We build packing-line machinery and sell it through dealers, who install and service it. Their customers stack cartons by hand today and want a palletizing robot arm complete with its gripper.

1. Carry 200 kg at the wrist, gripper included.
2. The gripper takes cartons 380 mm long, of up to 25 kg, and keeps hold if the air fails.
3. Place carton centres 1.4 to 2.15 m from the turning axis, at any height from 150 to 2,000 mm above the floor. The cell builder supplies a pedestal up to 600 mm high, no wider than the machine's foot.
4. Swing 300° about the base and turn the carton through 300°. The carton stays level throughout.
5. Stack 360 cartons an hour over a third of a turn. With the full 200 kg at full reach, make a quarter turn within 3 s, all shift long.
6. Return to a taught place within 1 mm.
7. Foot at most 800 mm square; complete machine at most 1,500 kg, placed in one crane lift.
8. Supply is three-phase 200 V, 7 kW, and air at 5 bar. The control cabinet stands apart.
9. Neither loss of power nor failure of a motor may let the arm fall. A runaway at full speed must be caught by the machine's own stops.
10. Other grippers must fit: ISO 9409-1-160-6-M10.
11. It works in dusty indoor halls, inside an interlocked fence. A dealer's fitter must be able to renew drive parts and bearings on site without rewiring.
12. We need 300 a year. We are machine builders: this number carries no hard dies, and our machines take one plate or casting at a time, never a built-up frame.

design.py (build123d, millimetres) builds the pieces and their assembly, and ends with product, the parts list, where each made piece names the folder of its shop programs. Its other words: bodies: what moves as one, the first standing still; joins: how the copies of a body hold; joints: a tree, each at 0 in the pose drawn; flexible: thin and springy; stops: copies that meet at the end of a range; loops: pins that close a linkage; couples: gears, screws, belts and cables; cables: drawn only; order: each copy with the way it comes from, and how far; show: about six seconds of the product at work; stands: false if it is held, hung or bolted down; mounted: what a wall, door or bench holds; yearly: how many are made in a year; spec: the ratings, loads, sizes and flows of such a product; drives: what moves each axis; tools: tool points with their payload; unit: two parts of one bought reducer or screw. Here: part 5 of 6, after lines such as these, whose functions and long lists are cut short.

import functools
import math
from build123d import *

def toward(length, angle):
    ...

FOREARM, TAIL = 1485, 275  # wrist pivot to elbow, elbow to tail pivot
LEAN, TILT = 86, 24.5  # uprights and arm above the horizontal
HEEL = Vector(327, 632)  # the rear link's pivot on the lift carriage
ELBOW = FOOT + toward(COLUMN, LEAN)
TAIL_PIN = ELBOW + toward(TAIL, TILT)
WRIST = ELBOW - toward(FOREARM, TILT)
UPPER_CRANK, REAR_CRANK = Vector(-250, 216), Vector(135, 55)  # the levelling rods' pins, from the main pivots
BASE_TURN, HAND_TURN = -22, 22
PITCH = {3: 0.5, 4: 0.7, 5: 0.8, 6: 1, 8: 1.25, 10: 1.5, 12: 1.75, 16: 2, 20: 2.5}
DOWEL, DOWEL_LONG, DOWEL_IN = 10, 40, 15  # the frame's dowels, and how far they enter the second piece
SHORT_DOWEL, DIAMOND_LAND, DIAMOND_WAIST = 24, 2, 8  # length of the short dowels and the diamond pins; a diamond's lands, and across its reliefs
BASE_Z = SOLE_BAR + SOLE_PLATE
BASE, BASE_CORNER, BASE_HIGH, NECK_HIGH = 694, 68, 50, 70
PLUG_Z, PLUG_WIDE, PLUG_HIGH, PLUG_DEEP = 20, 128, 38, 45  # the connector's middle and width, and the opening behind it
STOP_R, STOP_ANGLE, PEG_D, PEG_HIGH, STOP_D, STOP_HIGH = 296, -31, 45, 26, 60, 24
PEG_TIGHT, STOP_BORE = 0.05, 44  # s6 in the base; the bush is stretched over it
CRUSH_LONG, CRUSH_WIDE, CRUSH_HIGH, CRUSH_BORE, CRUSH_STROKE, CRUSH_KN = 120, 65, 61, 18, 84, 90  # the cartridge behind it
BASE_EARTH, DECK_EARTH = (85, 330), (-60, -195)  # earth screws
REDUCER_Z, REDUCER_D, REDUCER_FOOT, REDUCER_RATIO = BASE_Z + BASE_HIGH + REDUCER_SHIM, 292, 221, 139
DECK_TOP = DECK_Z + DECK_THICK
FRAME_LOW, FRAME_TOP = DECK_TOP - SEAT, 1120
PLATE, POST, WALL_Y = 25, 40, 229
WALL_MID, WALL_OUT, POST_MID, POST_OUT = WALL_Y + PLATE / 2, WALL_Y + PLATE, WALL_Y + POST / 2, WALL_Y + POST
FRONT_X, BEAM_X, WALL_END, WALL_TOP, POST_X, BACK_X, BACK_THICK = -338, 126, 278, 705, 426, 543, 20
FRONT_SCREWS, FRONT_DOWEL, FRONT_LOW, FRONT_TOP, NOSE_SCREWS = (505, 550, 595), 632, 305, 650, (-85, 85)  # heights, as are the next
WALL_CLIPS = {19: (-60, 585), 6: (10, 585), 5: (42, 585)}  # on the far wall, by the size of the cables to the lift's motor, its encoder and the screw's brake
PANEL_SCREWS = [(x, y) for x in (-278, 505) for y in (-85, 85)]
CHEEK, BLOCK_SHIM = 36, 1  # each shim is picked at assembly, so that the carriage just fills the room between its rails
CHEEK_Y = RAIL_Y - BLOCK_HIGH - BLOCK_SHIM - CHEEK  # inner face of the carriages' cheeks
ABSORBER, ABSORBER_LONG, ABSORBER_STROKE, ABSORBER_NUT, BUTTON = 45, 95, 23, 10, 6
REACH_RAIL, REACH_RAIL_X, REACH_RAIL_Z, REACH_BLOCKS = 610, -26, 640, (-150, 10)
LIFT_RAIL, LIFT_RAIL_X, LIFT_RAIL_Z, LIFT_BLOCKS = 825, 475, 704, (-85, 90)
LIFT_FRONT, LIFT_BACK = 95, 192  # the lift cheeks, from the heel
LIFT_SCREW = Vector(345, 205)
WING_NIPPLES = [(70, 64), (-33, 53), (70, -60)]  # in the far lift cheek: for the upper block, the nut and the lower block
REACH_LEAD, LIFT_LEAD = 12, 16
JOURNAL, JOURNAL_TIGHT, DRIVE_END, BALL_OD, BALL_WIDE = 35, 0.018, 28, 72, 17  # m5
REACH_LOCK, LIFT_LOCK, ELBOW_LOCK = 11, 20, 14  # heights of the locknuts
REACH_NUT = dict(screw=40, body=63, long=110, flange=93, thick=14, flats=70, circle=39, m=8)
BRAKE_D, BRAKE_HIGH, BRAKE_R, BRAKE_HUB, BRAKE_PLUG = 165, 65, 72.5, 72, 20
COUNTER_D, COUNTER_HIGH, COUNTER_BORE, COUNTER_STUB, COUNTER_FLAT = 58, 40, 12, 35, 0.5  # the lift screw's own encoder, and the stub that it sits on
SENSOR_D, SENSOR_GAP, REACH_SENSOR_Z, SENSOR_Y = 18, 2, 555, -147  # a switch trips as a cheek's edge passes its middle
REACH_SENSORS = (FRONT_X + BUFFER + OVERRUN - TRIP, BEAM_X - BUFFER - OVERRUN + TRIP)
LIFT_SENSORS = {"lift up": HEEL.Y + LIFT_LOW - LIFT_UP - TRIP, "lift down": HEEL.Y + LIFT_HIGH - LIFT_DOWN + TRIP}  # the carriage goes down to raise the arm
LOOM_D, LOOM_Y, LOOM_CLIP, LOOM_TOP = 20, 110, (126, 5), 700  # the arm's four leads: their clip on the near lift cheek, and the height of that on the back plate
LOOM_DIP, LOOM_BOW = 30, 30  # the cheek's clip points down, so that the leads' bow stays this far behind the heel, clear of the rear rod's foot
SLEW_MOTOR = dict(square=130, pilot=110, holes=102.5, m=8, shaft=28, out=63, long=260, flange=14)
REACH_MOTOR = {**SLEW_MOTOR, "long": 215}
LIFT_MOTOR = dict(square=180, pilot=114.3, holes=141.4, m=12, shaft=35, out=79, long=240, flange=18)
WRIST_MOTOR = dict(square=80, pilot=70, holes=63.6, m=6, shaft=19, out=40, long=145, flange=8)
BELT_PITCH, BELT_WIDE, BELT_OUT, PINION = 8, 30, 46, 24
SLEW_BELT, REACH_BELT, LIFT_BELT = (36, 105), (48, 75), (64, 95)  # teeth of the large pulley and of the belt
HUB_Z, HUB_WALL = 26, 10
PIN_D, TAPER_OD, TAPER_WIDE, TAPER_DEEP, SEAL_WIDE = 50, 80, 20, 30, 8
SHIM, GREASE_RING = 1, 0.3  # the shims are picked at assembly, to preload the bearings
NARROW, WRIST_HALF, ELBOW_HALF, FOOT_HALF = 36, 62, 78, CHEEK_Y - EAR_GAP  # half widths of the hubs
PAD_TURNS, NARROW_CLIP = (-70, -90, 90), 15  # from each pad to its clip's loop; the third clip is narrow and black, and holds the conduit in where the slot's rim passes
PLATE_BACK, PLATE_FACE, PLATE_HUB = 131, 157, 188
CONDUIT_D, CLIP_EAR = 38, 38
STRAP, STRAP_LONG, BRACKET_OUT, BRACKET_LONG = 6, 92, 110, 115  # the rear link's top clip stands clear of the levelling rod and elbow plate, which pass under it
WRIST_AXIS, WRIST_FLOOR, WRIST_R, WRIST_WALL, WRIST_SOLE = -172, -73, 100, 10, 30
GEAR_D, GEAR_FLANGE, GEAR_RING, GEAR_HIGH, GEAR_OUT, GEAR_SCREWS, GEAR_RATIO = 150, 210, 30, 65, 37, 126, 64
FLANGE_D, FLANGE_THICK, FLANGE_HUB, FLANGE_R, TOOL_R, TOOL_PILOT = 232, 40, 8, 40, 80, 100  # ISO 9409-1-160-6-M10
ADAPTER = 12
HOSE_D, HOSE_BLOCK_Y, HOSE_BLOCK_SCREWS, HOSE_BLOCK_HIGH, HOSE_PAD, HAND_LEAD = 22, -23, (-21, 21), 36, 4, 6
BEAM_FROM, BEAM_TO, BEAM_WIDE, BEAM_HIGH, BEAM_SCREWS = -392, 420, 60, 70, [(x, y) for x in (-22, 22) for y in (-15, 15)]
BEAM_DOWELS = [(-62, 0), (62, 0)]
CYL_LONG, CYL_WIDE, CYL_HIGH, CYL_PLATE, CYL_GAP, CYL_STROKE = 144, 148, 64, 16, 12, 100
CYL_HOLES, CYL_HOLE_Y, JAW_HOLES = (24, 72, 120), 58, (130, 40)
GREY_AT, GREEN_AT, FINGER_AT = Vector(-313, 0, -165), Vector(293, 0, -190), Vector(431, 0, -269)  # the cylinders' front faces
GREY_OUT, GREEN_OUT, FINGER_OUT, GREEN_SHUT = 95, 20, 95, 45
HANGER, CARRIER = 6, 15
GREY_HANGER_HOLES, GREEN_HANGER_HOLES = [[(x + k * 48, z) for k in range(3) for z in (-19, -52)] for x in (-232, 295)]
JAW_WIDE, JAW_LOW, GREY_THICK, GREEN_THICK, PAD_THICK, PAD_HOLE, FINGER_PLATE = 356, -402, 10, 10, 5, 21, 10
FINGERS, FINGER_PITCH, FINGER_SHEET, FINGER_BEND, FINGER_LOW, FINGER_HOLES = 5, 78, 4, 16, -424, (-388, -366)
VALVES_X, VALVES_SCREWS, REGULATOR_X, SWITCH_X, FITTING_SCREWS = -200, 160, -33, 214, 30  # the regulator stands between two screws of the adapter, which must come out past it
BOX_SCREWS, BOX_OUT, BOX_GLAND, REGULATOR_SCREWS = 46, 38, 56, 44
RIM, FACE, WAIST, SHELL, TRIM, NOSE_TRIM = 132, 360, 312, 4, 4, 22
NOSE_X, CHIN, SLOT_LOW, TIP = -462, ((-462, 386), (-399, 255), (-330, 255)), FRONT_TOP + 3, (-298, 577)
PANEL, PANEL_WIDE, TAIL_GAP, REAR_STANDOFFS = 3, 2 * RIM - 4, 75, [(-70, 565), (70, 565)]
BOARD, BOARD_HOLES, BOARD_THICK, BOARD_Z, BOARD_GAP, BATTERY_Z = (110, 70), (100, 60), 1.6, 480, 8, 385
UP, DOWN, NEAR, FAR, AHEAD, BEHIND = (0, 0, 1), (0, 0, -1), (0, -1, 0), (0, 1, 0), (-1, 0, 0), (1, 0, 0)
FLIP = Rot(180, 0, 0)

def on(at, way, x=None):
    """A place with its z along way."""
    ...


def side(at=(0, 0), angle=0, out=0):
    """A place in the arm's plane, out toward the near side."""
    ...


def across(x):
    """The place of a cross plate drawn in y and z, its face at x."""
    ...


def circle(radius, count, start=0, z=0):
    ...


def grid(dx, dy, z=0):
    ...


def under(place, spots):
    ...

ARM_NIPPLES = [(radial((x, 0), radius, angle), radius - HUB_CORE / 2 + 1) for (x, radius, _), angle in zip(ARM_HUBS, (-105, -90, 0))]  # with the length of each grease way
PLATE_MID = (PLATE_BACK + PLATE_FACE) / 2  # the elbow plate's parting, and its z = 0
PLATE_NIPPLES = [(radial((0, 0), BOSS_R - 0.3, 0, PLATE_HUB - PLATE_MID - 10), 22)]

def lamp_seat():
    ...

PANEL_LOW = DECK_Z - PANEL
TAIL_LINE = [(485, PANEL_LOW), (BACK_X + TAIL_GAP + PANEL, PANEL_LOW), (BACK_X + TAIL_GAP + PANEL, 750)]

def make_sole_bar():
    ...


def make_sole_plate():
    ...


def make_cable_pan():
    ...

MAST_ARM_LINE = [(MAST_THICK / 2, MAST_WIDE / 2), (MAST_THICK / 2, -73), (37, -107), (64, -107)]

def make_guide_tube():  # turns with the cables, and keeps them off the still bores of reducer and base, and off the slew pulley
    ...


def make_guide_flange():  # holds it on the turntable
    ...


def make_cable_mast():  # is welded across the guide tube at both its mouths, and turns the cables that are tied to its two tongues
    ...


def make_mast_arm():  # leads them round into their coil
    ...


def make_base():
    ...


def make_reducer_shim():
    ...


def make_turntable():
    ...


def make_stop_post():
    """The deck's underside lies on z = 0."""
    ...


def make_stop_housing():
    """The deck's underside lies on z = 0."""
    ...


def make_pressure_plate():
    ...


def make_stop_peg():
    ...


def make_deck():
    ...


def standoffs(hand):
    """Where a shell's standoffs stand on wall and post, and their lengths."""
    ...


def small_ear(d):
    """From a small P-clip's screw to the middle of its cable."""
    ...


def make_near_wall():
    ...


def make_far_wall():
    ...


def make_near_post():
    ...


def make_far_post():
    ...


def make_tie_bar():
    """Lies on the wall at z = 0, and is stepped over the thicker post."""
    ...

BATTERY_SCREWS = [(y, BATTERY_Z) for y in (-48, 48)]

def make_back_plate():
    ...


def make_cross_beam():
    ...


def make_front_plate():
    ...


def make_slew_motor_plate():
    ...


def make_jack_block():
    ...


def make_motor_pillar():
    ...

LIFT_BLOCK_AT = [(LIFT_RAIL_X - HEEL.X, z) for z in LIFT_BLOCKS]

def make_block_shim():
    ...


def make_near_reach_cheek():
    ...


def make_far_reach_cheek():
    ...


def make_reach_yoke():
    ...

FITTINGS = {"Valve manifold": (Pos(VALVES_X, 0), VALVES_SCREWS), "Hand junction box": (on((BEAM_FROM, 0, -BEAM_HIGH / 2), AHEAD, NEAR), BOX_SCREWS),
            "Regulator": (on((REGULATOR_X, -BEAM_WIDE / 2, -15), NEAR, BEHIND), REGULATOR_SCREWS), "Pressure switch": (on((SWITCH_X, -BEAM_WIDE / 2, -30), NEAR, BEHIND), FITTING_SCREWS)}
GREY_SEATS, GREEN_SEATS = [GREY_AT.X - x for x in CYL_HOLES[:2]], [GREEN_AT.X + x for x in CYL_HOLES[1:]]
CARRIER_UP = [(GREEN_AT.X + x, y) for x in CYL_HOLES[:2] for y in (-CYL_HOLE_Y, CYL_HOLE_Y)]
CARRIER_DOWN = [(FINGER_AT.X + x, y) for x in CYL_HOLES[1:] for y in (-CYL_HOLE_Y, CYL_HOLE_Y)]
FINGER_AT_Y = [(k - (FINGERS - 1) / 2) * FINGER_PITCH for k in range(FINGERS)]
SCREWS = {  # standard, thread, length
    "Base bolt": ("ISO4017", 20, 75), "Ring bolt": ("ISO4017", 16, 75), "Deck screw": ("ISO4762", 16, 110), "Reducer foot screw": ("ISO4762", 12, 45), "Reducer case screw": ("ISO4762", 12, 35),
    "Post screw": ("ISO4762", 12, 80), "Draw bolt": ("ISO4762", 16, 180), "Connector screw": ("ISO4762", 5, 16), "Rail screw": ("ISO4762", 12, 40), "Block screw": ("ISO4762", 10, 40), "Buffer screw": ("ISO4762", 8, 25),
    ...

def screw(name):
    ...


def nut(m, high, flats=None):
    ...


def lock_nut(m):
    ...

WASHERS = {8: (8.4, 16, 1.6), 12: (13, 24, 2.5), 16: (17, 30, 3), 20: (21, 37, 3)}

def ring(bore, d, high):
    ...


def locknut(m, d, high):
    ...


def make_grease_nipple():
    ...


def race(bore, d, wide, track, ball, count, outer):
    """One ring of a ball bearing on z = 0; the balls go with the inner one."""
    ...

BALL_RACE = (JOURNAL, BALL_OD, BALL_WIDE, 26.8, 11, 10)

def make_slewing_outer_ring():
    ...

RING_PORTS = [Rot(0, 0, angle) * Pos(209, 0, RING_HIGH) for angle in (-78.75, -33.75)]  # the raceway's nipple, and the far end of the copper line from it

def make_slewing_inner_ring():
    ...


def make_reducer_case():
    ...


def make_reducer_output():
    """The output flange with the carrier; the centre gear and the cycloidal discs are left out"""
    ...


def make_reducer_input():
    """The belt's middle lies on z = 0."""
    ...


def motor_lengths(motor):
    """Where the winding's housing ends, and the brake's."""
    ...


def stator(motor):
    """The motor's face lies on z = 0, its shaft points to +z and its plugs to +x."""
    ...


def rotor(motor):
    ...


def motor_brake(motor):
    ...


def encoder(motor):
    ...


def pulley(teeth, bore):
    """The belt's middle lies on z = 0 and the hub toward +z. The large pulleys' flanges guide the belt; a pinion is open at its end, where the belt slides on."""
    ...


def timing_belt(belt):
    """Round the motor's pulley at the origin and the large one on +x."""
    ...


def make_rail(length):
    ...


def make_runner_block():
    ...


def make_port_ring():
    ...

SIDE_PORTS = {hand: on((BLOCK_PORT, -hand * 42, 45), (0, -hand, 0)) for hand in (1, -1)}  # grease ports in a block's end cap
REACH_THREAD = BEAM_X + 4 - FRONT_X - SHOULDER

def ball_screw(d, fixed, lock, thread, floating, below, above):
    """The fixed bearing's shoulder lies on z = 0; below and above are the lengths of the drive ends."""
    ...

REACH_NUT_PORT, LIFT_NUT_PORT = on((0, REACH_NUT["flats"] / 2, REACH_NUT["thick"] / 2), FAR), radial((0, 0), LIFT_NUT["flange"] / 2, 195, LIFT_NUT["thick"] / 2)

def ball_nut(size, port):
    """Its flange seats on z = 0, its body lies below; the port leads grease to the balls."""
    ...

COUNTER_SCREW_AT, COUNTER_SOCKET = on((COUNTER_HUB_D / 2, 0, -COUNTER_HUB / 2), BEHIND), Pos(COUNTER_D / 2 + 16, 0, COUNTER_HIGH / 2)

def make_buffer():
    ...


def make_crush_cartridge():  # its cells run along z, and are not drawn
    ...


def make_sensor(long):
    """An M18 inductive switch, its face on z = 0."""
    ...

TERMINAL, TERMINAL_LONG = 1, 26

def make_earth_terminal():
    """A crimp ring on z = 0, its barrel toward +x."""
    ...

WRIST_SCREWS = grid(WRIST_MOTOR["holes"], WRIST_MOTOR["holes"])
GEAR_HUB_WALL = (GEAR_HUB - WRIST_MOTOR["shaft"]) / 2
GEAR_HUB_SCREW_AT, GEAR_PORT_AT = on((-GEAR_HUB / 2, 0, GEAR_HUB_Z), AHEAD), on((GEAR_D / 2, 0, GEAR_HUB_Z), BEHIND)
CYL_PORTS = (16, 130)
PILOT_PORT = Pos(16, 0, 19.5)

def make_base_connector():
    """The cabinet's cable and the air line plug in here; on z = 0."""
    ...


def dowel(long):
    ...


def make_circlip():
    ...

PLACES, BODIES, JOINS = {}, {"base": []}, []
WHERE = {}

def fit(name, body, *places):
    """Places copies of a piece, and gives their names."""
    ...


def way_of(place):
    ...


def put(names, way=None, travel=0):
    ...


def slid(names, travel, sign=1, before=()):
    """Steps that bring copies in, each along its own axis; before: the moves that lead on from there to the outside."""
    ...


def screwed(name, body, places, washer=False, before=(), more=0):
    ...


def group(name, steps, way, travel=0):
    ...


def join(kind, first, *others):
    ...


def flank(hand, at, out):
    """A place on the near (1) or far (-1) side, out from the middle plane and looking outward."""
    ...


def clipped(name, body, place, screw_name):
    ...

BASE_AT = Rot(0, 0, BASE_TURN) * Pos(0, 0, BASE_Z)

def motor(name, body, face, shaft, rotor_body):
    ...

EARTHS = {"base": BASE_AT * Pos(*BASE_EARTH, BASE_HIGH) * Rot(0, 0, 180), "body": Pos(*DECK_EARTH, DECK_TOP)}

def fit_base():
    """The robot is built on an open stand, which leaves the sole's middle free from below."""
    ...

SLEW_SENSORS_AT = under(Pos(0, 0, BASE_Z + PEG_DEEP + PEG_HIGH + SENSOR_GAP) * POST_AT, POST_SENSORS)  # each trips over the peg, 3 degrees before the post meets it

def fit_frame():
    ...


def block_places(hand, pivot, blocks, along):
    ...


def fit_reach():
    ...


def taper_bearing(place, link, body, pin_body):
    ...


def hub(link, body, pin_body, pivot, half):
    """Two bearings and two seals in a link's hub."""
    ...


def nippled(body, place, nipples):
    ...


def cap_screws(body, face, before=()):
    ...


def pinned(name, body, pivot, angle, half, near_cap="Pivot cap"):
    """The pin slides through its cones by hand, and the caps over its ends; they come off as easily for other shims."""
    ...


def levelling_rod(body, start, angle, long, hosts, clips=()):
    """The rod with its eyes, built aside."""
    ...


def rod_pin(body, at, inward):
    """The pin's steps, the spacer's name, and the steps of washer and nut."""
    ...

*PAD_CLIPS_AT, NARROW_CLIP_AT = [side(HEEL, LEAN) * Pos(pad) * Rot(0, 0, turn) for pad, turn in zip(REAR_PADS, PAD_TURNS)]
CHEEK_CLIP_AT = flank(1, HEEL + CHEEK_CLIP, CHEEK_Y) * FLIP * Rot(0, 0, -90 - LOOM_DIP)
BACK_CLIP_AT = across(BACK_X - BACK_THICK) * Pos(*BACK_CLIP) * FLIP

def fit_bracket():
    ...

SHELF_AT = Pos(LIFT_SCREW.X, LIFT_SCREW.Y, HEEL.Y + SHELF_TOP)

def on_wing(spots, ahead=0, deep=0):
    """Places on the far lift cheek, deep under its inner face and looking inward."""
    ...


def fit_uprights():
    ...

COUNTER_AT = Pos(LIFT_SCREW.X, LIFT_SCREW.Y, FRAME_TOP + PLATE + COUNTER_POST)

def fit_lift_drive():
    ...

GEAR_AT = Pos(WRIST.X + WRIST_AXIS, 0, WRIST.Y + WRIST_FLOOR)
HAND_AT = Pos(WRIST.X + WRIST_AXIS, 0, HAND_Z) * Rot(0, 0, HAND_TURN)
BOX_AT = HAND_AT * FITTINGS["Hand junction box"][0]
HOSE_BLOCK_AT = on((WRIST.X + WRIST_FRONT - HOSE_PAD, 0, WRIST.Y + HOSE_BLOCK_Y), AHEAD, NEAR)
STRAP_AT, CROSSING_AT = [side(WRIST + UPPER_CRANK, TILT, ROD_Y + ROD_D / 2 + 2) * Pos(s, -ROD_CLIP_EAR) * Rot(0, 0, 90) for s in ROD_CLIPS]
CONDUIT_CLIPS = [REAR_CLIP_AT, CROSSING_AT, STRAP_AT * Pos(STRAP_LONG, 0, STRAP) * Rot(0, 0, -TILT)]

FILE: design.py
def fit_arm(rear_rod_nut):
    arm = fit("Upper arm", "arm", side(WRIST, TILT))
    steps = put(arm) + hub(arm, "arm", "wrist", WRIST, WRIST_HALF) + hub(arm, "arm", "column", ELBOW, ELBOW_HALF)
    steps += hub(arm, "arm", "rear link", TAIL_PIN, NARROW) + nippled("arm", side(WRIST, TILT), ARM_NIPPLES)
    steps = group("arm", steps, UP, 400) + pinned("Short pin", "rear link", TAIL_PIN, LEAN, NARROW) + pinned("Elbow pin", "column", ELBOW, LEAN, ELBOW_HALF, "Elbow trunnion")

    face = GEAR_AT * Pos(0, 0, GEAR_HIGH) * Rot(0, 0, 180) * FLIP
    hub_at = GEAR_AT * Rot(0, 0, 180)
    gear = put(fit("Wrist gear case", "wrist", GEAR_AT) + fit("Wrist gear output", "hand", GEAR_AT * Rot(0, 0, HAND_TURN)) + fit("Wrist gear input", "wrist rotor", hub_at))
    gear += put(motor("Wrist motor", "wrist", face, face, "wrist rotor"), UP, 50) + screwed("Wrist motor screw", "wrist", under(GEAR_AT * Pos(0, 0, GEAR_HIGH + WRIST_MOTOR["flange"]), WRIST_SCREWS))
    # The keyed shaft slides into the gearbox's hub by hand; once the motor is screwed down, the hub's set screw is tightened through the case.
    gear += screwed("Set screw", "wrist rotor", [hub_at * GEAR_HUB_SCREW_AT * Pos(0, 0, SCREWS["Set screw"][2] - GEAR_HUB_WALL)], more=GEAR_D / 2)
    wrist = put(fit("Wrist housing", "wrist", side(WRIST))) + group("wrist drive", gear, DOWN, 230)
    wrist += screwed("Gear screw", "wrist", [GEAR_AT * at * FLIP for at in grid(GEAR_SCREWS, GEAR_SCREWS, 11 - GEAR_RING)])
    wrist += slid(fit("Hose block", "wrist", HOSE_BLOCK_AT), 20) + screwed("Hose block screw", "wrist", under(HOSE_BLOCK_AT, [(x, 0, HOSE_BLOCK_HIGH - 7) for x in HOSE_BLOCK_SCREWS]))
    steps += group("wrist", wrist, AHEAD, 200) + pinned("Wrist pin", "wrist", WRIST, 0, WRIST_HALF)

    low_pin, low_spacer, low_nut = rod_pin("wrist", WRIST + UPPER_CRANK, True)
    top_pin, top_spacer, top_nut = rod_pin("elbow plate", ELBOW + UPPER_CRANK, False)
    body = "upper rod"
    clips = fit("Rod clip", body, STRAP_AT * FLIP, CROSSING_AT * FLIP)
    rod = levelling_rod(body, WRIST + UPPER_CRANK, TILT, FOREARM, ("wrist", "elbow plate"), clips[::-1])
    join("clamp", ["Upper rod tube-1"], clips)
    rod += slid(fit("Conduit strap", body, STRAP_AT), 20) + slid(fit("Conduit clip", body, *CONDUIT_CLIPS[1:]), 20)
    rod += screwed("Strap screw", body, [STRAP_AT * Pos(0, 0, STRAP), CONDUIT_CLIPS[2] * Pos(0, 0, 2.4)]) + screwed("Clip screw", body, [CROSSING_AT * Pos(0, 0, 2.4)])
    rod += slid(fit("Lock nut M6", body, *[at * FLIP * Pos(0, 0, 2.4) for at in (STRAP_AT, CROSSING_AT)], STRAP_AT * Pos(STRAP_LONG, 0) * FLIP), 10)
    steps += put(low_spacer, NEAR, 20) + group(body, rod + top_pin + put(top_spacer, NEAR, 65), NEAR, 120) + low_pin + low_nut

    body = "elbow plate"
    plate = fit("Elbow plate", body, side(ELBOW, 0, PLATE_MID))
    inner = taper_bearing(side(ELBOW, 0, PLATE_BACK + TAPER_WIDE) * FLIP, plate, body, "column")
    pack = fit("Shim", "column", *[side(ELBOW, 0, PLATE_BACK + TAPER_WIDE + z) for z in range(0, 4, SHIM)])  # it sets the preload, and the locknut clamps both cones against it
    outer = [step for shim in pack for step in slid([shim], 45)] + taper_bearing(side(ELBOW, 0, PLATE_BACK + TAPER_WIDE + 4), plate, body, "column")
    steps += put(fit("Grease ring", "column", side(ELBOW, 0, PLATE_BACK + TAPER_WIDE) * FLIP), NEAR, 70)
    steps += group(body, put(plate) + inner + outer + nippled(body, side(ELBOW, 0, PLATE_MID), PLATE_NIPPLES), NEAR, 90) + slid(fit("Elbow locknut", "column", side(ELBOW, 0, PLATE_BACK + 2 * TAPER_WIDE + 4)), 20)
    cover = side(ELBOW, 0, PLATE_HUB)
    return steps + top_nut + rear_rod_nut + slid(fit("Elbow cover", body, cover), 20) + cap_screws(body, cover) + fit_bracket()


CYLINDERS = {"grey jaw": (Pos(GREY_AT) * Rot(0, 0, 180), GREY_OUT, FLIP), "green jaw": (Pos(GREEN_AT), GREEN_OUT, Pos()), "fingers": (Pos(FINGER_AT), FINGER_OUT, FLIP)}
PORTS = {body: [HAND_AT * at * flip * Pos(x, 0, CYL_HIGH / 2) * Rot(0, 0, 90 * (body == "grey jaw")) for x in CYL_PORTS] for body, (at, _, flip) in CYLINDERS.items()}


def guided_cylinder(body, plate, thick):
    """A cylinder with its speed controller, its check valve and the plate that it moves; and that plate's place."""
    at, out, flip = CYLINDERS[body]
    jaw_at = HAND_AT * at * on((-out - CYL_GAP - CYL_PLATE, 0, 0), AHEAD, NEAR)
    steps = put(fit("Cylinder body", "hand", HAND_AT * at * flip) + fit("Cylinder rod", body, HAND_AT * at * Pos(-out, 0)))
    steps += slid(fit("Speed controller", "hand", PORTS[body][0]) + fit("Check valve", "hand", PORTS[body][1]), 12)
    return steps + slid(fit(plate, body, jaw_at), 20) + screwed("Jaw screw", body, under(jaw_at, grid(*JAW_HOLES, thick))), jaw_at


def hangers(colour, holes, seats, cylinder):
    """The steps that stand both hangers on their cylinder, and those that screw them to the beam."""
    steps = put(fit(f"Near {colour} hanger", "hand", HAND_AT) + fit(f"Far {colour} hanger", "hand", HAND_AT), UP, 20)
    steps += screwed("Cylinder screw", "hand", under(HAND_AT, [(x, y, cylinder.Z + CYL_HIGH / 2 + HANGER) for x in seats for y in (-CYL_HOLE_Y, CYL_HOLE_Y)]))
    return steps, screwed("Hanger screw", "hand", [HAND_AT * on((x, k * (BEAM_WIDE / 2 + HANGER), z), (0, k, 0)) for k in (-1, 1) for x, z in holes])


def fit_hand():
    flange_at = HAND_AT * Pos(0, 0, ADAPTER + FLANGE_HUB + FLANGE_THICK)
    steps = put(fit("Tool flange", "hand", flange_at), DOWN, 30) + screwed("Flange screw", "hand", [flange_at * at * FLIP for at in circle(FLANGE_R, 8, 0, -22)])
    first, second = under(HAND_AT, BEAM_DOWELS)
    adapter, dowels = fit("Hand adapter", "hand", HAND_AT), fit("Dowel", "hand", HAND_AT * Pos(TOOL_R, 0), first * Pos(0, 0, -SHORT_DOWEL / 2)) + fit("Diamond pin", "hand", second)
    join("press", adapter, dowels)
    hand = put(adapter) + put(dowels, UP, 30) + put(fit("Beam", "hand", HAND_AT), DOWN, 20) + screwed("Beam screw", "hand", [HAND_AT * Pos(x, y, -BEAM_HIGH) * FLIP for x, y in BEAM_SCREWS])
    fitted = [slid(fit(name, "hand", HAND_AT * at), 20) + screwed("Fitting screw", "hand", under(HAND_AT * at, [(-pitch / 2, 0, 6), (pitch / 2, 0, 6)])) for name, (at, pitch) in FITTINGS.items()]
    hand += fitted[0] + fitted[1]
    grey, _ = guided_cylinder("grey jaw", "Grey plate", GREY_THICK)
    standing, holding = hangers("grey", GREY_HANGER_HOLES, GREY_SEATS, GREY_AT)
    hand += group("grey unit", grey + standing, DOWN, 100) + holding
    green, jaw_at = guided_cylinder("green jaw", "Green plate", GREEN_THICK)
    pad, carrier_at = fit("Green pad", "green jaw", jaw_at * Pos(0, 0, GREEN_THICK)), HAND_AT * Pos(0, 0, GREEN_AT.Z - CYL_HIGH / 2 - CARRIER)
    join("glue", pad, ["Green plate-1"])
    green += slid(pad, 20) + put(fit("Cylinder carrier", "hand", carrier_at), DOWN, 200) + screwed("Cylinder screw", "hand", [carrier_at * Pos(x, y, 8.5) * FLIP for x, y in CARRIER_UP])
    lower, jaw_at = guided_cylinder("fingers", "Finger plate", FINGER_PLATE)
    lower += put(fit("Finger", "fingers", *[jaw_at * Pos(y, 0) * Rot(0, -90, 0) for y in FINGER_AT_Y]), DOWN, 80)
    lower += screwed("Finger screw", "fingers", [jaw_at * Pos(y, z - FINGER_AT.Z, -FINGER_SHEET) * FLIP for y in FINGER_AT_Y for z in FINGER_HOLES])
    green += group("finger unit", lower, DOWN, 200) + screwed("Carrier screw", "hand", under(carrier_at, [(x, y, CARRIER) for x, y in CARRIER_DOWN]))
    standing, holding = hangers("green", GREEN_HANGER_HOLES, GREEN_SEATS, GREEN_AT)
    hand += group("green unit", green + standing, DOWN, 100) + holding
    return steps + group("hand", hand, DOWN, 120) + screwed("Adapter screw", "hand", [HAND_AT * at * FLIP for at in circle(TOOL_R, 6, 30)]) + fitted[2] + fitted[3]


HOSE_LOOP = [("wrist", (-1453, -4, 1748), UP), ("wrist", (-1490, -28, 1865)), ("wrist", (-1600, -72, 1906)), ("hand", (-1712, -120, 1838)), ("hand", (-1778, -158, 1680)), ("hand", (-1765, -165, 1520), (0.14, 0, -1))]


def outward(way):
    """Square to the hose, away from the middle of its loop."""
    return Vector(FAR).rotate(Axis.Z, HAND_TURN).cross(Vector(*way)).normalized()


def fit_cable_ties():
    return [{"put": fit("Cable tie", body, on(at, way, outward(way))), "in_place": "tied"} for body, at, way in (HOSE_LOOP[0], HOSE_LOOP[-1])]


BOARD_AT = across(BACK_X + BOARD_GAP) * Pos(0, BOARD_Z)
SENSORS_AT = [on((x, CHEEK_Y + CHEEK + SENSOR_GAP, REACH_SENSOR_Z), FAR) for x in REACH_SENSORS] + [on((HEEL.X + LIFT_BACK + SENSOR_GAP, SENSOR_Y, z), BEHIND) for z in LIFT_SENSORS.values()]


def fit_covers():
    battery = across(BACK_X) * Pos(0, BATTERY_Z)
    steps = slid(fit("Reach limit switch", "body", *SENSORS_AT[:2]), 100) + slid(fit("Lift limit switch", "body", *SENSORS_AT[2:]), 30)
    steps += slid(fit("Switch nut", "body", *[on((x, WALL_OUT, REACH_SENSOR_Z), FAR) for x in REACH_SENSORS], *under(across(BACK_X), [(SENSOR_Y, z) for z in LIFT_SENSORS.values()])), 45)
    for d, (x, z) in WALL_CLIPS.items():
        steps += clipped(f"Cable clip {d}", "body", on((x + small_ear(d), WALL_OUT, z), FAR, AHEAD), "Cable clip screw")
    steps += slid(fit("Board standoff", "body", *under(BOARD_AT, grid(*BOARD_HOLES, -BOARD_GAP))), 12) + slid(fit("Junction board", "body", BOARD_AT), 30) + screwed("Board screw", "body", under(BOARD_AT, grid(*BOARD_HOLES, BOARD_THICK)))
    steps += slid(fit("Battery box", "body", battery), 30) + screwed("Battery screw", "body", [across(BACK_X + 3) * Pos(*at) for at in BATTERY_SCREWS])
    steps += slid(fit(f"Standoff {TAIL_GAP}", "body", *under(across(BACK_X), REAR_STANDOFFS)), 20)
    nose, edging = fit("Nose panel", "body", side()), fit("Nose trim", "body", on((NOSE_X, 0, SLOT_LOW + TRIM), AHEAD, NEAR))
    join("glue", nose, edging)
    steps += put(nose, AHEAD, 200) + slid(edging, 20) + put(fit("Tail panel", "body", side()), BEHIND, 200)
    steps += screwed("Panel screw", "body", [Pos(x, y, PANEL_LOW) * FLIP for x, y in PANEL_SCREWS] + under(across(TAIL_LINE[-1][0]), REAR_STANDOFFS))
    steps += screwed("Guard screw", "body", [Pos(FRONT_X - PLATE / 2, y, SLOT_LOW) for y in NOSE_SCREWS])
    for hand, name, way in ((1, "Near", NEAR), (-1, "Far", FAR)):
        feet = [(flank(hand, (x, z), foot), long) for x, z, foot, long in standoffs(hand)]
        for foot, long in feet:
            steps += slid(fit(f"Standoff {long}", "body", foot), 20)
        cover, trim = fit(f"{name} shell", "body", side()), fit(f"{name} trim", "body", side(out=RIM - TRIM if hand > 0 else -RIM))
        join("glue", cover, trim)
        shell_steps = put(cover) + put(trim, tuple(-v for v in way), 20)
        if hand > 0:
            at = side() * lamp_seat()
            shell_steps += slid(fit("Lamp", "body", at), 30) + slid(fit("Lamp nut", "body", at * Pos(0, 0, -SHELL) * FLIP), 25)
        steps += group(f"{name.lower()} shell", shell_steps, way, 260) + screwed("Shell screw", "body", [foot * Pos(0, 0, long + SHELL) for foot, long in feet], washer=True, more=120)
    return steps


ORDER = fit_base() + fit_frame() + fit_reach()
UPRIGHTS, REAR_ROD_NUT = fit_uprights()
ORDER += UPRIGHTS + fit_lift_drive() + fit_arm(REAR_ROD_NUT) + fit_hand() + fit_cable_ties() + fit_covers()


def copies(name, piece):
    return [place * piece for place in PLACES[name]]


CREAM, BLACK, STEEL, BLUE_GREY = "#e6e5c8 paint", "#17181a paint", "ground steel", "#8ea6b6 paint"
IRON, MILD, STRONG, PLATE_ALLOY = "ductile iron", "mild steel S235", "structural steel S355", "aluminium 6061-T6"


def made(material, finish, *names, **more):
    return {name: {"folder": name.lower().replace(" ", "_"), "material": material, "finish": finish, **more} for name in names}


def bought(what, finish, grams, *threads, material="steel"):
    return {"bought": what, "material": material, "finish": finish, "grams": grams, **({"threads": [t for some in threads for t in some]} if threads else {})}


def female(m, deep, places, pitch=None):
    return [{"male": False, "d": m, "pitch": pitch or PITCH[m], "from": list(at.position), "to": list((at * Pos(0, 0, -deep)).position)} for at in places]


def male(m, z0, z1, pitch=None):
    return [{"male": True, "d": m, "pitch": pitch or PITCH[m], "from": [0, 0, z0], "to": [0, 0, z1]}]


def servo(name, what, grams):
    return {f"{name} motor stator": bought(what, BLACK, 0.56 * grams), f"{name} motor rotor": bought(what, STEEL, 0.28 * grams),
            f"{name} motor brake": bought(what, "dark grey paint", 0.14 * grams), f"{name} motor encoder": bought(what, "#b3261e plastic", 0.02 * grams, material="plastic")}


def toothed(teeth, bore, grams):
    return bought(f"timing pulley 8MGT, {teeth} teeth, 30 mm belt, bore {bore}, keyway, {'two flanges' if teeth > PINION else 'one flange'}", "blackened steel", grams, female(8, HUB_WALL, [on((-bore / 2 - HUB_WALL, 0, HUB_Z), AHEAD)]))


def toothed_belt(belt):
    return {**bought(f"timing belt high-torque 8MGT, round tooth, 30 wide, endless, {belt[1] * BELT_PITCH} long, {belt[1]} teeth", "black rubber", round(1.15 * belt[1]), material="rubber"), "flexible": True}


def xyz(pivot):
    return [pivot.X, 0, pivot.Y]


def hinge(name, parent, at, axis=FAR, moves=None, **more):
    return {"name": name, "type": "hinge", "on": parent, "moves": moves or name, "at": list(at), "axis": list(axis), **more}


def jaw_slide(body):
    at, out, _ = CYLINDERS[body]
    place = HAND_AT * at * on((0, 0, 0), AHEAD)
    return {"name": body, "type": "slide", "on": "hand", "moves": body, "at": list(place.position), "axis": way_of(place), "range": [-out, CYL_STROKE - out]}


SLEW_GEAR = f"hollow cycloidal reducer 292 mm without main bearing, offset input shaft for a pulley, {REDUCER_RATIO}:1, 3100 N m rated"
WRIST_GEAR = f"planetary gearbox, flange output in a crossed roller bearing with lip seal, {GEAR_RATIO}:1, 400 N m"
SLEWING = "four-point slewing bearing 304 x 476 x 60, preloaded and sealed, 25 mm balls, centring bore H7"
REACH_BALL_SCREW, LIFT_BALL_SCREW = f"ball screw and nut 40 x {REACH_LEAD}, preloaded, with wipers, 60 kN", f"ball screw and nut 50 x {LIFT_LEAD}, six circuits, with wipers, 128 kN"
THRUST = "needle and thrust roller bearing ZARN 3585, 35 x 85 x 66, 110 kN"
TAPER, BALL, BRAKE = "taper roller bearing 32010, 50 x 80 x 20", "angular-contact ball bearing 7207 2RS, 35 x 72 x 17", "spring-applied holding brake 100 N m, 24 V 69 W, bore 35, 165 x 65, with M12 socket"
FLOATING = "deep-groove ball bearing 6207 2RS, 35 x 72 x 17"
COUNTER = f"hollow-shaft safety encoder {COUNTER_D} mm, bore {COUNTER_BORE}, SIL 2, 5 V, serial, with torque arm"
SHOCK_ABSORBER = f"hydraulic safety shock absorber M{ABSORBER} x 1.5, stroke {ABSORBER_STROKE}, 680 J"
CRUSH = f"aluminium honeycomb crash absorber {CRUSH_WIDE} x {CRUSH_HIGH} x {CRUSH_LONG}, bore {CRUSH_BORE}, pre-crushed, with face sheets, single use, {CRUSH_KN} kN over {CRUSH_STROKE} mm, {CRUSH_KN * CRUSH_STROKE} J"
ROD_END, CYLINDER, LAMP = "rod end M20 x 1.5, male, right-hand, bore 20, 42.5 kN", "guided air cylinder 50 x 100 with reed switches, 980 N at 5 bar", "LED dome lamp 24 V 1 W, 22 mm panel mount"
PLAIN = dict(material="aluminium")




def spot(place, x=0, y=0, z=0):
    return (place * Pos(x, y, z)).position


def laid(body, corners, radius):
    """A run that is tied down: straight between corners, each rounded."""
    points = [Vector(*c) for c in corners]
    ways = [(b - a).normalized() for a, b in zip(points, points[1:])]
    run = [(points[0], ways[0])]
    for corner, a, b in zip(points[1:], ways, ways[1:]):
        back = radius * math.tan(math.radians(a.get_angle(b)) / 2)
        run += [(corner - a * back, a), (corner + b * back, b)]
    return [[body, list(at), list(way)] for at, way in run + [(points[-1], ways[-1])]]


def hung(*legs):
    """A run that hangs free through points; legs are (body, point) or (body, point, direction)."""
    points = [Vector(*leg[1]) for leg in legs]
    ways = [(b - a).normalized() for a, b in zip(points, points[1:])]
    return [[leg[0], list(at), list((Vector(*leg[2]) if len(leg) > 2 else a + b).normalized())] for leg, at, a, b in zip(legs, points, ways[:1] + ways, ways + ways[-1:])]


def cable(d, *runs, finish="black rubber"):
    points = [point for run in runs for point in run]
    return {"d": d, "finish": finish, "through": [b for a, b in zip([None] + points, points) if a is None or math.dist(a[1], b[1]) > 0.5]}


def tied(d, body, corners, finish="black rubber"):
    return cable(d, laid(body, corners, BEND * d), finish=finish)


BEND, POWER, SIGNAL, AIR, EARTH = 3.3, "#e0701a rubber", "#2f7d4a rubber", "#2a62c9 rubber", "#b4c424 rubber"


def beside(run, u, v):
    """A lead that keeps its place in a bundle: u above and v beside the run's level start."""
    aside, lead = Plane((0, 0, 0), x_dir=UP, z_dir=run[0][2]).from_local_coords((u, v)), []
    for (_, _, a), (body, at, b) in zip(run[:1] + run, run):
        a, b = Vector(*a), Vector(*b)
        aside -= (a + b) * (aside.dot(b) / (1 + a.dot(b)))
        lead.append([body, list(Vector(*at) + aside), list(b)])
    return lead


# No line is twisted by the slew. All nine are tied to the mast and turn with it and its tube; in the pan, 3.4 m of each lie in a loose coil that closes and opens like a clock spring,
# from 3.0 turns to 2.1, laced into one band that slides on its braided sleeve. They only bend, from 120 mm radius to 280. The coil is drawn at rest and without the sleeve
COIL_IN, COIL_OUT, COIL_STEPS, COIL_STEP, COIL_END, COIL_FAN, COIL_ROW = 128, 266, 22, 44, -118, 104, 8
COIL_LEVEL, COIL_OVER, COIL_LANE = 31.5, BASE_Z - 10, 225  # heights of the coil and of the way out over it, and the radius at which that starts
RISERS = {  # diameter, lane in the duct, and place beside the mast
    "lift": (19, 38, -15, 14.5), "reach": (12, 22, -15, -1.5), "slew": (14, 8.5, -15, -15),
    "trunk": (12, -5, 17, 18), "air": (10, -16.5, 17, 6.8), "wrist": (8, -26, 17, -2.4), "signals": (6, -33.5, 17, -9.6), "brake": (5, -39.5, 17, -15.3), "earth": (5, -45, 17, -20.5),
}


def from_base(name, level, corners, finish, onward=()):
    """From the connector along the duct, inward through the coil, round the mast's arm, up the mast to level, and on."""
    d, lane, x, y = RISERS[name]
    outer, z, over = 1 if x < 0 else -1, COIL_LEVEL - y, COIL_OVER - BASE_Z
    duct = [(lane, BASE / 2 + 2, 11), (lane, 272, 11), (lane, 209, over), (lane, 95 + lane, over), (COIL_LANE + lane, 95 + lane, over), (COIL_LANE + lane, 35, over)]
    duct = laid("base", [spot(BASE_AT, *at) for at in duct], BEND * d)
    fan = toward(0.6 * (COIL_OUT + outer * COIL_ROW) + 0.4 * (COIL_LANE + lane), COIL_END + COIL_FAN / 2) + Vector(0, 0, 0.6 * COIL_OVER + 0.4 * z)
    coil = [("base", toward(COIL_OUT + (COIL_IN - COIL_OUT) * k / COIL_STEPS + outer * COIL_ROW, angle) + Vector(0, 0, z), toward(1, angle - 93))
            for k in range(COIL_STEPS + 1) for angle in [COIL_END - k * COIL_STEP]]
    (_, knee), (elbow, foot), (tip, _) = MAST_ARM_LINE[1:]
    arm = [(tip - 5 - 5 * outer, foot + 2 - 13 * outer, z), (elbow - 5 * outer, foot + 2 - 13 * outer, z), (x, knee - 15 * outer, z), (x, y, z), (x, y, level)]
    rise = laid("body", arm + corners, BEND * d)
    return cable(d, duct, hung(("base", duct[-1][1]), ("base", fan), *coil)[1:], rise, onward, finish=finish)


def sockets(axis, size):
    """The mouths of a motor's power and encoder sockets."""
    place, (body, brake), s = WHERE[f"{axis} motor stator-1"], motor_lengths(size), size["square"]
    return spot(place, 0.7 * s - 2, 0, 0.2 * s - body), spot(place, 0.48 * s, 0, -brake - 0.11 * s)


SLEW_PLUGS, REACH_PLUGS, LIFT_PLUGS, WRIST_PLUGS = [sockets(*m) for m in (("Slew", SLEW_MOTOR), ("Reach", REACH_MOTOR), ("Lift", LIFT_MOTOR), ("Wrist", WRIST_MOTOR))]
CLIP_EYES = [clip * Pos(CLIP_EAR, 0, CONDUIT_D / 2 + 2) for clip in (*PAD_CLIPS_AT, *CONDUIT_CLIPS)]
CONDUIT_FOOT, CONDUIT_HEAD = spot(CLIP_EYES[0], 0, -20), CLIP_EYES[-1].position + Vector(-70, 0, 0)
SWITCHES = ("reach out", "reach in", "slew left", "slew right", *LIFT_SENSORS)
HEADERS = {"trunk": (0, -4), "slew": (-33, -24), "reach": (-11, -24), "lift": (11, -24), "wrist": (33, -24), "screw": (25, 10), "battery": (43, -4), "lamp": (-43, -4),
           **{name: (35 - 14 * k, 24) for k, name in enumerate(SWITCHES)}}  # on the junction board


def header(name, out=0):
    return spot(BOARD_AT, *HEADERS[name], BOARD_THICK + out)


def from_board(d, name, out, lane, corners, finish=SIGNAL):
    """From a header down to the deck, and forward under the back plate."""
    start, z = header(name, out), DECK_TOP + 6
    return tied(d, "body", [header(name), start, (start.X, lane, z + 70), (start.X, lane, z), (430, lane, z), *corners], finish)


LOOM = {"air": (-4.9, 0), "wrist": (5.5, 0), "signals": (1.5, 6.7), "count": (1.5, -6.7)}  # the four leads' places in their bundle


def loom():
    """The arm's leads: behind the back plate to its clip, in a hanging loop that follows the lift to the carriage's clip, and in a bow that follows the rear link into the conduit."""
    held, carried = [spot(at, small_ear(LOOM_D), 0, LOOM_D / 2 + 2) for at in (BACK_CLIP_AT, CHEEK_CLIP_AT)]
    (x, y, top), deck, r, low, half = held, DECK_TOP + LOOM_D / 2 + 1, 40, 390, (held.Y - carried.Y) / 2
    behind = laid("body", [(330, y, deck), (x + 2 * r, y, deck), (x + 2 * r, y, 520)], r) + laid("body", [(x + 2 * r, y, 560), (x + 2 * r, y, top + 55), (x, y, top + 55), (x, y, top - 10)], r)
    loop = laid("lift carriage", [(x, y, low + half + 5), (x, y, low), (x, carried.Y, low), (x, carried.Y, low + half + 5)], half)
    crest, trough = [Vector(at, carried.Y, carried.Z + (at - carried.X) * math.tan(math.radians(LOOM_DIP))) for at in (x, HEEL.X + LOOM_BOW)]
    bow = laid("lift carriage", [(x, carried.Y, carried.Z - 50), crest, trough, (trough.X, trough.Y, carried.Z + 40), spot(CLIP_EYES[0], 0, -50), CONDUIT_FOOT], r - 4)
    return behind + loop + bow[:-3] + [["rear link", at, way] for _, at, way in bow[-3:]]


def into_loom(name, level, y, finish):
    lead = beside(loom(), *LOOM[name])
    x, aside, z = lead[0][1]
    return from_base(name, level, [(100, y, level), (170, aside, level), (250, aside, z), (x - 10, aside, z)], finish, lead)


def on_hand(d, corners, finish="black rubber"):
    return tied(d, "hand", [spot(HAND_AT, *c) if isinstance(c, tuple) else c for c in corners], finish)


def port(body, k, out=0):
    return spot(PORTS[body][k], 24 + out, 0, 13)


def body_cables():
    (slew, slew_count), (reach, reach_count), (lift, lift_count), deck = SLEW_PLUGS, REACH_PLUGS, LIFT_PLUGS, DECK_TOP + 6
    trunk, ends = header("trunk", 54), [spot(at, 0, 0, long + 10) for at, long in zip(SENSORS_AT[:2] + SLEW_SENSORS_AT + SENSORS_AT[2:], (95, 95, 95, 95, 45, 45))]
    lamp, earths = side() * lamp_seat(), [spot(at, TERMINAL_LONG, 0, 3.4) for at in EARTHS.values()]
    power, count, brake = [(x, WALL_OUT + d / 2 + 2) for d, (x, _) in WALL_CLIPS.items()]
    counting, plug, counter = beside(loom(), *LOOM["count"])[4:], (-10, BASE / 2 + 22), spot(COUNTER_AT * COUNTER_SOCKET)
    outside = [[(290, 286, 375), (end.X + 60, 290, 470), (end.X, 290, end.Z), end] for end in ends[:2]]
    outside += [[(170, y, 318), (170, y, 385), (end.X, y, 385), (end.X, end.Y, 316), end] for end, y in zip(ends[2:4], (304, 296))]  # a slack bow lets each follow the stop's shoe
    return [
        from_base("slew", 412, [(100, slew.Y, 412), (slew.X - 55, slew.Y, 412), (slew.X - 55, slew.Y, slew.Z), slew], POWER),
        from_base("reach", 445, [(-90, -140, 445), (reach.X, -165, reach.Z), reach], POWER),
        from_base("lift", 430, [(power[0], 150, 430), (*power, 430), (*power, 850), (power[0], lift.Y, lift.Z), lift], POWER),
        from_base("trunk", 405, [(190, 20, 405), (300, 0, deck + 1), (trunk.X, 0, deck + 1), trunk, header("trunk")], SIGNAL),
        into_loom("air", 420, 30, AIR), into_loom("wrist", 431, 15, POWER), into_loom("signals", 421, -5, SIGNAL),
        from_base("earth", 385, [(17, DECK_EARTH[1], 385), (17, DECK_EARTH[1], earths[1].Z), earths[1]], EARTH),
        tied(5, "base", [spot(BASE_AT, *plug, PLUG_Z + 18), spot(BASE_AT, *plug, 75), spot(EARTHS["base"], 70, 0, 3.4), earths[0]], EARTH),
        from_board(6, "slew", 28, -22, [(300, -20, deck), (240, -10, 400), (240, -125, 480), (slew_count.X - 23, -160, 570), slew_count - Vector(23, 0, 0), slew_count]),
        from_board(6, "reach", 36, -12, [(300, -12, deck), (190, -35, 385), (20, -100, 375), (reach_count.X, -100, reach_count.Z), reach_count]),
        from_board(6, "lift", 36, 12, [(300, 20, deck), (200, 60, 380), (count[0], 170, 390), (*count, 390), (*count, 790), (count[0], lift_count.Y, lift_count.Z), lift_count]),
        cable(6, laid("body", [header("wrist"), header("wrist", 30), (*counting[0][1][:2], 480), (*counting[0][1][:2], 540)], BEND * 6), counting, finish=SIGNAL),
        from_base("brake", 460, [(brake[0], 150, 460), (*brake, 460), (*brake, 835), (120, 277, 835), (LIFT_SCREW.X, 277, 835), (LIFT_SCREW.X, 277, FRAME_TOP - BRAKE_HIGH - BRAKE_PLUG)], POWER),
        tied(6, "body", [header("screw"), header("screw", 28), (562, LOOM_Y, 540), (562, counter.Y, 640), (562, counter.Y, counter.Z), counter], SIGNAL),
        *[from_board(4, SWITCHES[k], 42 + 5 * (k % 2), 60 - 7 * k, [(412, 70, deck + 20 + 4 * k), (412, 262, deck + 20 + 4 * k), (330, 276 + 4 * k, 318), *way], "grey rubber") for k, way in enumerate(outside)],
        *[tied(4, "body", [header(name), header(name, 50), (600 - 4 * k, end.Y, 504), (600, end.Y, end.Z), end], "grey rubber") for k, (name, end) in enumerate(zip(SWITCHES[4:], ends[4:]))],
        tied(4, "body", [header("lamp"), header("lamp", 40), (590, -160, 520), (606, -160, 700), (606, -160, 1250), spot(lamp, 0, 0, -70), spot(lamp, 0, 0, -24)], "grey rubber"),
        tied(3, "body", [header("battery"), header("battery", 22), (header("battery", 22).X, 36, 440), (BACK_X + 14, 36, 425), (BACK_X + 14, 36, BATTERY_Z + 22)], "red rubber"),
    ]

def grease_lines():
    """From the wing's nipples to the far lift blocks and the lift nut; and from one port of the slewing bearing to the next. Their push-in fittings are left out"""
    upper, nut, lower = [at.position for at in on_wing(WING_NIPPLES, 0, CHEEK)]
    low, high = [spot(block * SIDE_PORTS[-1]) for block in block_places(-1, HEEL, LIFT_BLOCK_AT, UP)]
    lines = [tied(3, "lift carriage", [start, start + Vector(0, 14, 0), (end.X - 16, end.Y, (start.Z + end.Z) / 2), (end.X - 16, end.Y, end.Z), end], "white plastic") for start, end in ((upper, high), (lower, low))]
    lines.append(tied(3, "lift carriage", [nut, nut + Vector(0, 8, 0), spot(SHELF_AT * LIFT_NUT_PORT, 0, 0, 15), spot(SHELF_AT * LIFT_NUT_PORT)], "white plastic"))
    first, last = [WHERE["Slewing bearing outer ring-1"] * port for port in RING_PORTS]
    arch = [spot(first, 0, 9), spot(first, 0, 9, 22), spot(Rot(0, 0, 16) * first, 2, 0, 22), spot(Rot(0, 0, 31) * first, 2, 0, 22), spot(last, 0, 0, 22), spot(last)]
    return lines + [tied(4, "base", arch, "copper")]


def arm_cables():
    """The conduit is clamped in every clip and slides in none: up the rear link, inside the slot's width as far as its rim ever comes; then out over the rear rod, in a free arch over the elbow, and down the upper rod."""
    def through(body, eye, way):
        return [(body, eye.position + way * s, way) for s in (-13, 13)]

    rise, run = [Vector(way.X, 0, way.Y) for way in (toward(1, LEAN), toward(-1, TILT))]
    low, middle, rear, rod, strap = CLIP_EYES
    block, gland, x, z = spot(HOSE_BLOCK_AT, 0, 0, HOSE_BLOCK_HIGH / 2 + 2), spot(BOX_AT, 0, BOX_GLAND, BOX_OUT), WRIST.X + WRIST_AXIS, WRIST.Y
    narrow, slant, straight = spot(NARROW_CLIP_AT, small_ear(CONDUIT_D), 0, CONDUIT_D / 2 + 2), (low.position - CONDUIT_FOOT).normalized(), rise * 80
    crank = laid("rear link", [narrow - rise * NARROW_CLIP, narrow + straight, rear.position - straight, rear.position], BEND * CONDUIT_D)
    conduit = hung(("rear link", CONDUIT_FOOT, slant), through("rear link", low, slant)[1], *through("rear link", middle, rise), *crank[:-1],
                   *through("rear link", rear, rise), ("rear link", (348, -218, 2160), UP), ("rear link", (318, -195, 2342)), ("upper rod", (178, -168, 2438), AHEAD), ("upper rod", (-66, -150, 2383)),
                   *through("upper rod", rod, run), ("upper rod", (-500, -146, 2112)), ("upper rod", (-700, CONDUIT_HEAD.Y, 2000)), ("upper rod", (-950, CONDUIT_HEAD.Y, 1950)),
                   through("upper rod", strap, Vector(AHEAD))[0], ("upper rod", CONDUIT_HEAD, AHEAD))
    leads = []
    for d, y, end in ((8, -6, WRIST_PLUGS[0]), (6, 6, WRIST_PLUGS[1])):  # each hangs in a slack loop beside the motor, on which it draws as the arm sinks
        down, up, low = (x + 4, 10 * y), (x - 62, 8 * y), end.Z - 64
        loop = laid("wrist", [(*down, z + 118), (*down, low), (*up, low), (*up, end.Z), *([(up[0], 3 * y, end.Z)] if d > 6 else [(up[0], 0, end.Z), end])], BEND * d)
        free = hung(("upper rod", CONDUIT_HEAD + Vector(0, y, 0), AHEAD), ("wrist", (x + 30, y - 95, z + 375), (-0.4, 0.6, -0.7)), ("wrist", (x - 8, y, z + 225)), ("wrist", loop[0][1], DOWN))
        leads.append(cable(d, free, loop))
    air, signals = [[("upper rod", CONDUIT_HEAD + Vector(0, 0, z0), AHEAD), ("wrist", (x + 32, -98, z + 373 + z0), (-0.4, 0.6, -0.7)), ("wrist", (x - 10, -22, z + 271 + z0)),
                     ("wrist", (x - 88, y - 29, z + 214 + z0)), ("wrist", (x - 104, y, z + 120), DOWN)] for z0, y in ((-9, 57), (9, 45))]  # the hand's lines run down the wrist's front
    air += [("wrist", block + Vector(14, 68, -34), DOWN), ("wrist", block + Vector(7, 34, -69), (-0.2, -1, 0)), ("wrist", block + Vector(0, 0, -34), UP)]  # and this one turns up into the hose
    hose = hung(("wrist", block + Vector(0, 0, -34), UP), ("wrist", block + Vector(0, 0, 56), UP), *HOSE_LOOP, ("hand", gland + Vector(0, 0, 30), DOWN), ("hand", gland, DOWN))
    signals += [("wrist", block + Vector(12, 45, 62), DOWN), ("wrist", block + Vector(14, 22, 38), NEAR), ("wrist", block + Vector(18, 0, 62), UP)]
    signals += [(body, Vector(*at) + outward(way) * (HOSE_D + HAND_LEAD) / 2, way) for body, at, way in hose[2:-2]]  # this one is tied along its outside
    signals += [("hand", spot(BOX_AT, 0, 110, BOX_OUT + 26)), ("hand", spot(BOX_AT, 0, 25, BOX_OUT + 72), DOWN), ("hand", spot(BOX_AT, 0, -5, BOX_OUT + 24), spot(BOX_AT) - spot(BOX_AT, z=1))]
    leads += [cable(10, hung(*air)), cable(HAND_LEAD, hung(*signals))]
    return [cable(CONDUIT_D, conduit, finish="#12141c rubber"), *leads, cable(HOSE_D, hose, finish="#12141c rubber")]


def hand_tubes():
    box, w, gauge = BEAM_FROM - BOX_OUT, BEAM_WIDE / 2, (REGULATOR_X, -BEAM_WIDE / 2 - 88, -46)
    tubes = [
        on_hand(8, [(box, -17, -48), (box, -60, -48), (-250, -62, -62), (-160, gauge[1], gauge[2]), (gauge[0] - 21, gauge[1], gauge[2])]),
        on_hand(8, [(gauge[0] - 15, gauge[1] + 20, -35), (gauge[0] - 15, -70, -35), (VALVES_X + 62, -75, 12), (VALVES_X + 62, -28, 12)]),
        on_hand(6, [(box + 24, 0, -3), (box + 24, 0, 28), (-345, 0, 42), (-315, 12, 13), (VALVES_X - 72, 12, 13)]),
        on_hand(4, [(box, 17, -20), (box, 50, -20), (-300, 52, -90), (120, 50, -90), (SWITCH_X, -52, -90), (SWITCH_X, -52, -53)]),
        on_hand(4, [(VALVES_X + 36, 28, 10), (VALVES_X + 36, 50, 10), (-120, 50, -82), (110, 50, -82), (SWITCH_X, -64, -82), (SWITCH_X, -64, -53)]),
        on_hand(4, [(box, 0, -67), (box, 0, GREY_AT.Z + CYL_HIGH / 2)]),  # the reed switches' leads
        on_hand(4, [(box, 17, -30), (box, 56, -30), (-300, 58, -96), (200, 56, -104), (270, 22, -112), (325, 22, -112), (325, 22, GREEN_AT.Z + CYL_HIGH / 2)]),
        on_hand(4, [(box, 17, -40), (box, 62, -40), (-300, 64, -102), (250, 64, -108), (330, 92, -125), (500, 92, FINGER_AT.Z), (500, CYL_WIDE / 2, FINGER_AT.Z)]),
    ]
    for k, x in enumerate((-48, -24)):
        out = (VALVES_X + x, 28, 10)
        tubes.append(on_hand(8, [out, (out[0], 95 + 10 * k, 10), (GREY_AT.X - CYL_PORTS[k], 95 + 10 * k, -80), port("grey jaw", k, 71 + 10 * k), port("grey jaw", k)]))
    for k, x in enumerate((0, 24)):
        y, out = -w - 22 - 9 * k, (VALVES_X + x, -28, 10)
        along = laid("hand", [spot(HAND_AT, *c) for c in (out, (out[0], y - 10, 10), (-90, y, -88), (90, y, -88), (190, y - 16, 20), (280, y - 10, 30))], BEND * 8)
        arc = [spot(HAND_AT, *c) for c in ((450, -45, 22), (610 - 14 * k, -12 * k, -40), (570, 12 - 12 * k, -125))]
        arc += [spot(HAND_AT, 420, 16, -128)] * (1 - k)
        tubes.append(cable(8, along, hung(*[("hand", at) for at in (along[-1][1], *arc)], ("hand", port("green jaw", k), port("green jaw", k) - port("green jaw", k, 1)))[1:]))
    for k, x in enumerate((48, 62)):
        y, out = w + 22 + 9 * k, (VALVES_X + x, 28, 10)
        tubes.append(on_hand(8, [out, (out[0], y + 10, 10), (-60, y, -78), (230, y + 36, -78), (615, y + 36, -250), (655 + 20 * k, 30, -314 - 14 * (1 - k)), port("fingers", k, 55 + 25 * (1 - k)) + Vector(0, 0, -30 * (1 - k)), port("fingers", k)]))
    pilots = [[spot(front * PILOT_PORT), spot(front * PILOT_PORT, 0, 0, 24), spot(rear * PILOT_PORT, 0, 0, 24), spot(rear * PILOT_PORT, 0, 0, 5)] for front, rear in PORTS.values()]
    return tubes + [on_hand(4, pilot) for pilot in pilots]  # the opening line also lifts the check valve


if __name__ == "__main__":
    assembly = Compound(children=[
        *copies("Sole bar", make_sole_bar()),  # Sole bar
        *copies("Sole plate", make_sole_plate()),  # Sole plate
        *copies("Frame dowel", dowel(DOWEL_LONG)),  # Frame dowel
        *copies("Cable pan", make_cable_pan()),  # Cable pan
        *copies("Pan screw", screw("Pan screw")),  # Pan screw
        *copies("Slew reducer output", make_reducer_output()),  # Slew reducer output
        *copies("Slew reducer case", make_reducer_case()),  # Slew reducer case
        *copies("Slew reducer input", make_reducer_input()),  # Slew reducer input
        *copies("Base", make_base()),  # Base
        *copies("Stop peg", make_stop_peg()),  # Stop peg
        *copies("Reducer shim", make_reducer_shim()),  # Reducer shim
        *copies("Reducer foot screw", screw("Reducer foot screw")),  # Reducer foot screw
        *copies("Washer M20", ring(*WASHERS[20])),  # Washer M20
        *copies("Base bolt", screw("Base bolt")),  # Base bolt
        *copies("Base connector", make_base_connector()),  # Base connector
        *copies("Connector screw", screw("Connector screw")),  # Connector screw
        *copies("Slew stop", ring(STOP_BORE, STOP_D, STOP_HIGH)),  # Slew stop
        *copies("Earth terminal", make_earth_terminal()),  # Earth terminal
        *copies("Earth screw", screw("Earth screw")),  # Earth screw
        *copies("Slewing bearing outer ring", make_slewing_outer_ring()),  # Slewing bearing outer ring
        *copies("Slewing bearing inner ring", make_slewing_inner_ring()),  # Slewing bearing inner ring
        *copies("Washer M16", ring(*WASHERS[16])),  # Washer M16
        *copies("Ring bolt", screw("Ring bolt")),  # Ring bolt
        *copies("Turntable", make_turntable()),  # Turntable
        *copies("Reducer case screw", screw("Reducer case screw")),  # Reducer case screw
        *copies("Deck", make_deck()),  # Deck
        *copies("Near wall", make_near_wall()),  # Near wall
        *copies("Far wall", make_far_wall()),  # Far wall
        *copies("Near post", make_near_post()),  # Near post
        *copies("Far post", make_far_post()),  # Far post
        *copies("Back plate", make_back_plate()),  # Back plate
        *copies("Post foot screw", screw("Post foot screw")),  # Post foot screw
        *copies("Tie bar", make_tie_bar()),  # Tie bar
        *copies("Tie screw", screw("Tie screw")),  # Tie screw
        *copies("Stop post", make_stop_post()),  # Stop post
        *copies("Stop housing", make_stop_housing()),  # Stop housing
        *copies("Pressure plate", make_pressure_plate()),  # Pressure plate
        *copies("Crush cartridge", make_crush_cartridge()),  # Crush cartridge
        *copies("Draw bolt", screw("Draw bolt")),  # Draw bolt
        *copies("Post screw", screw("Post screw")),  # Post screw
        *copies("Slew limit switch", make_sensor(95)),  # Slew limit switch
        *copies("Deck screw", screw("Deck screw")),  # Deck screw
        *copies("Slew pulley", pulley(SLEW_BELT[0], DRIVE_END)),  # Slew pulley
        *copies("Set screw", screw("Set screw")),  # Set screw
        *copies("Motor pillar", make_motor_pillar()),  # Motor pillar
        *copies("Slew motor plate", make_slew_motor_plate()),  # Slew motor plate
        *copies("Jack block", make_jack_block()),  # Jack block
        *copies("Jack block screw", screw("Jack block screw")),  # Jack block screw
        *copies("Jack screw", screw("Jack screw")),  # Jack screw
        *copies("Jack nut", nut(8, 4)),  # Jack nut
        *copies("Slew motor stator", stator(SLEW_MOTOR)),  # Slew motor stator
        *copies("Slew motor rotor", rotor(SLEW_MOTOR)),  # Slew motor rotor
        *copies("Slew motor brake", motor_brake(SLEW_MOTOR)),  # Slew motor brake
        *copies("Slew motor encoder", encoder(SLEW_MOTOR)),  # Slew motor encoder
        *copies("Small pinion", pulley(PINION, SLEW_MOTOR["shaft"])),  # Small pinion
        *copies("Motor screw", screw("Motor screw")),  # Motor screw
        *copies("Washer M8", ring(*WASHERS[8])),  # Washer M8
        *copies("Lock nut M8", lock_nut(8)),  # Lock nut M8
        *copies("Pillar screw", screw("Pillar screw")),  # Pillar screw
        *copies("Slew belt", timing_belt(SLEW_BELT)),  # Slew belt
        *copies("Cross beam", make_cross_beam()),  # Cross beam
        *copies("Cross beam screw", screw("Cross beam screw")),  # Cross beam screw
        *copies("Guide tube", make_guide_tube()),  # Guide tube
        *copies("Guide flange", make_guide_flange()),  # Guide flange
        *copies("Cable mast", make_cable_mast()),  # Cable mast
        *copies("Mast arm", make_mast_arm()),  # Mast arm
        *copies("Plate screw", screw("Plate screw")),  # Plate screw
        *copies("Reach rail", make_rail(REACH_RAIL)),  # Reach rail
        *copies("Rail screw", screw("Rail screw")),  # Rail screw
        *copies("Lift rail", make_rail(LIFT_RAIL)),  # Lift rail
        *copies("Reach yoke", make_reach_yoke()),  # Reach yoke
        *copies("Near reach cheek", make_near_reach_cheek()),  # Near reach cheek
        *copies("Far reach cheek", make_far_reach_cheek()),  # Far reach cheek
        *copies("Frame screw", screw("Frame screw")),  # Frame screw
        *copies("Block shim", make_block_shim()),  # Block shim
        *copies("Grease nipple", make_grease_nipple()),  # Grease nipple
        *copies("Port ring", make_port_ring()),  # Port ring
        *copies("Runner block", make_runner_block()),  # Runner block
        *copies("Block screw", screw("Block screw")),  # Block screw
        *copies("Reach screw", ball_screw(REACH_NUT["screw"], 2 * BALL_WIDE, REACH_LOCK, REACH_THREAD, REACH_THREAD, 63, 0)),  # Reach screw
        *copies("Reach nut", ball_nut(REACH_NUT, REACH_NUT_PORT)),  # Reach nut
        *copies("Reach nut screw", screw("Reach nut screw")),  # Reach nut screw
        *copies("Buffer", make_buffer()),  # Buffer
        *copies("Buffer screw", screw("Buffer screw")),  # Buffer screw
        *copies("Reach screw locknut", locknut(JOURNAL, 52, REACH_LOCK)),  # Reach screw locknut
        *copies("Screw bearing inner ring", race(*BALL_RACE, outer=False)),  # Screw bearing inner ring
        *copies("Screw bearing outer ring", race(*BALL_RACE, outer=True)),  # Screw bearing outer ring
        *copies("Floating bearing inner ring", race(*BALL_RACE, outer=False)),  # Floating bearing inner ring
        *copies("Floating bearing outer ring", race(*BALL_RACE, outer=True)),  # Floating bearing outer ring
        *copies("Circlip", make_circlip()),  # Circlip
        *copies("Front plate", make_front_plate()),  # Front plate
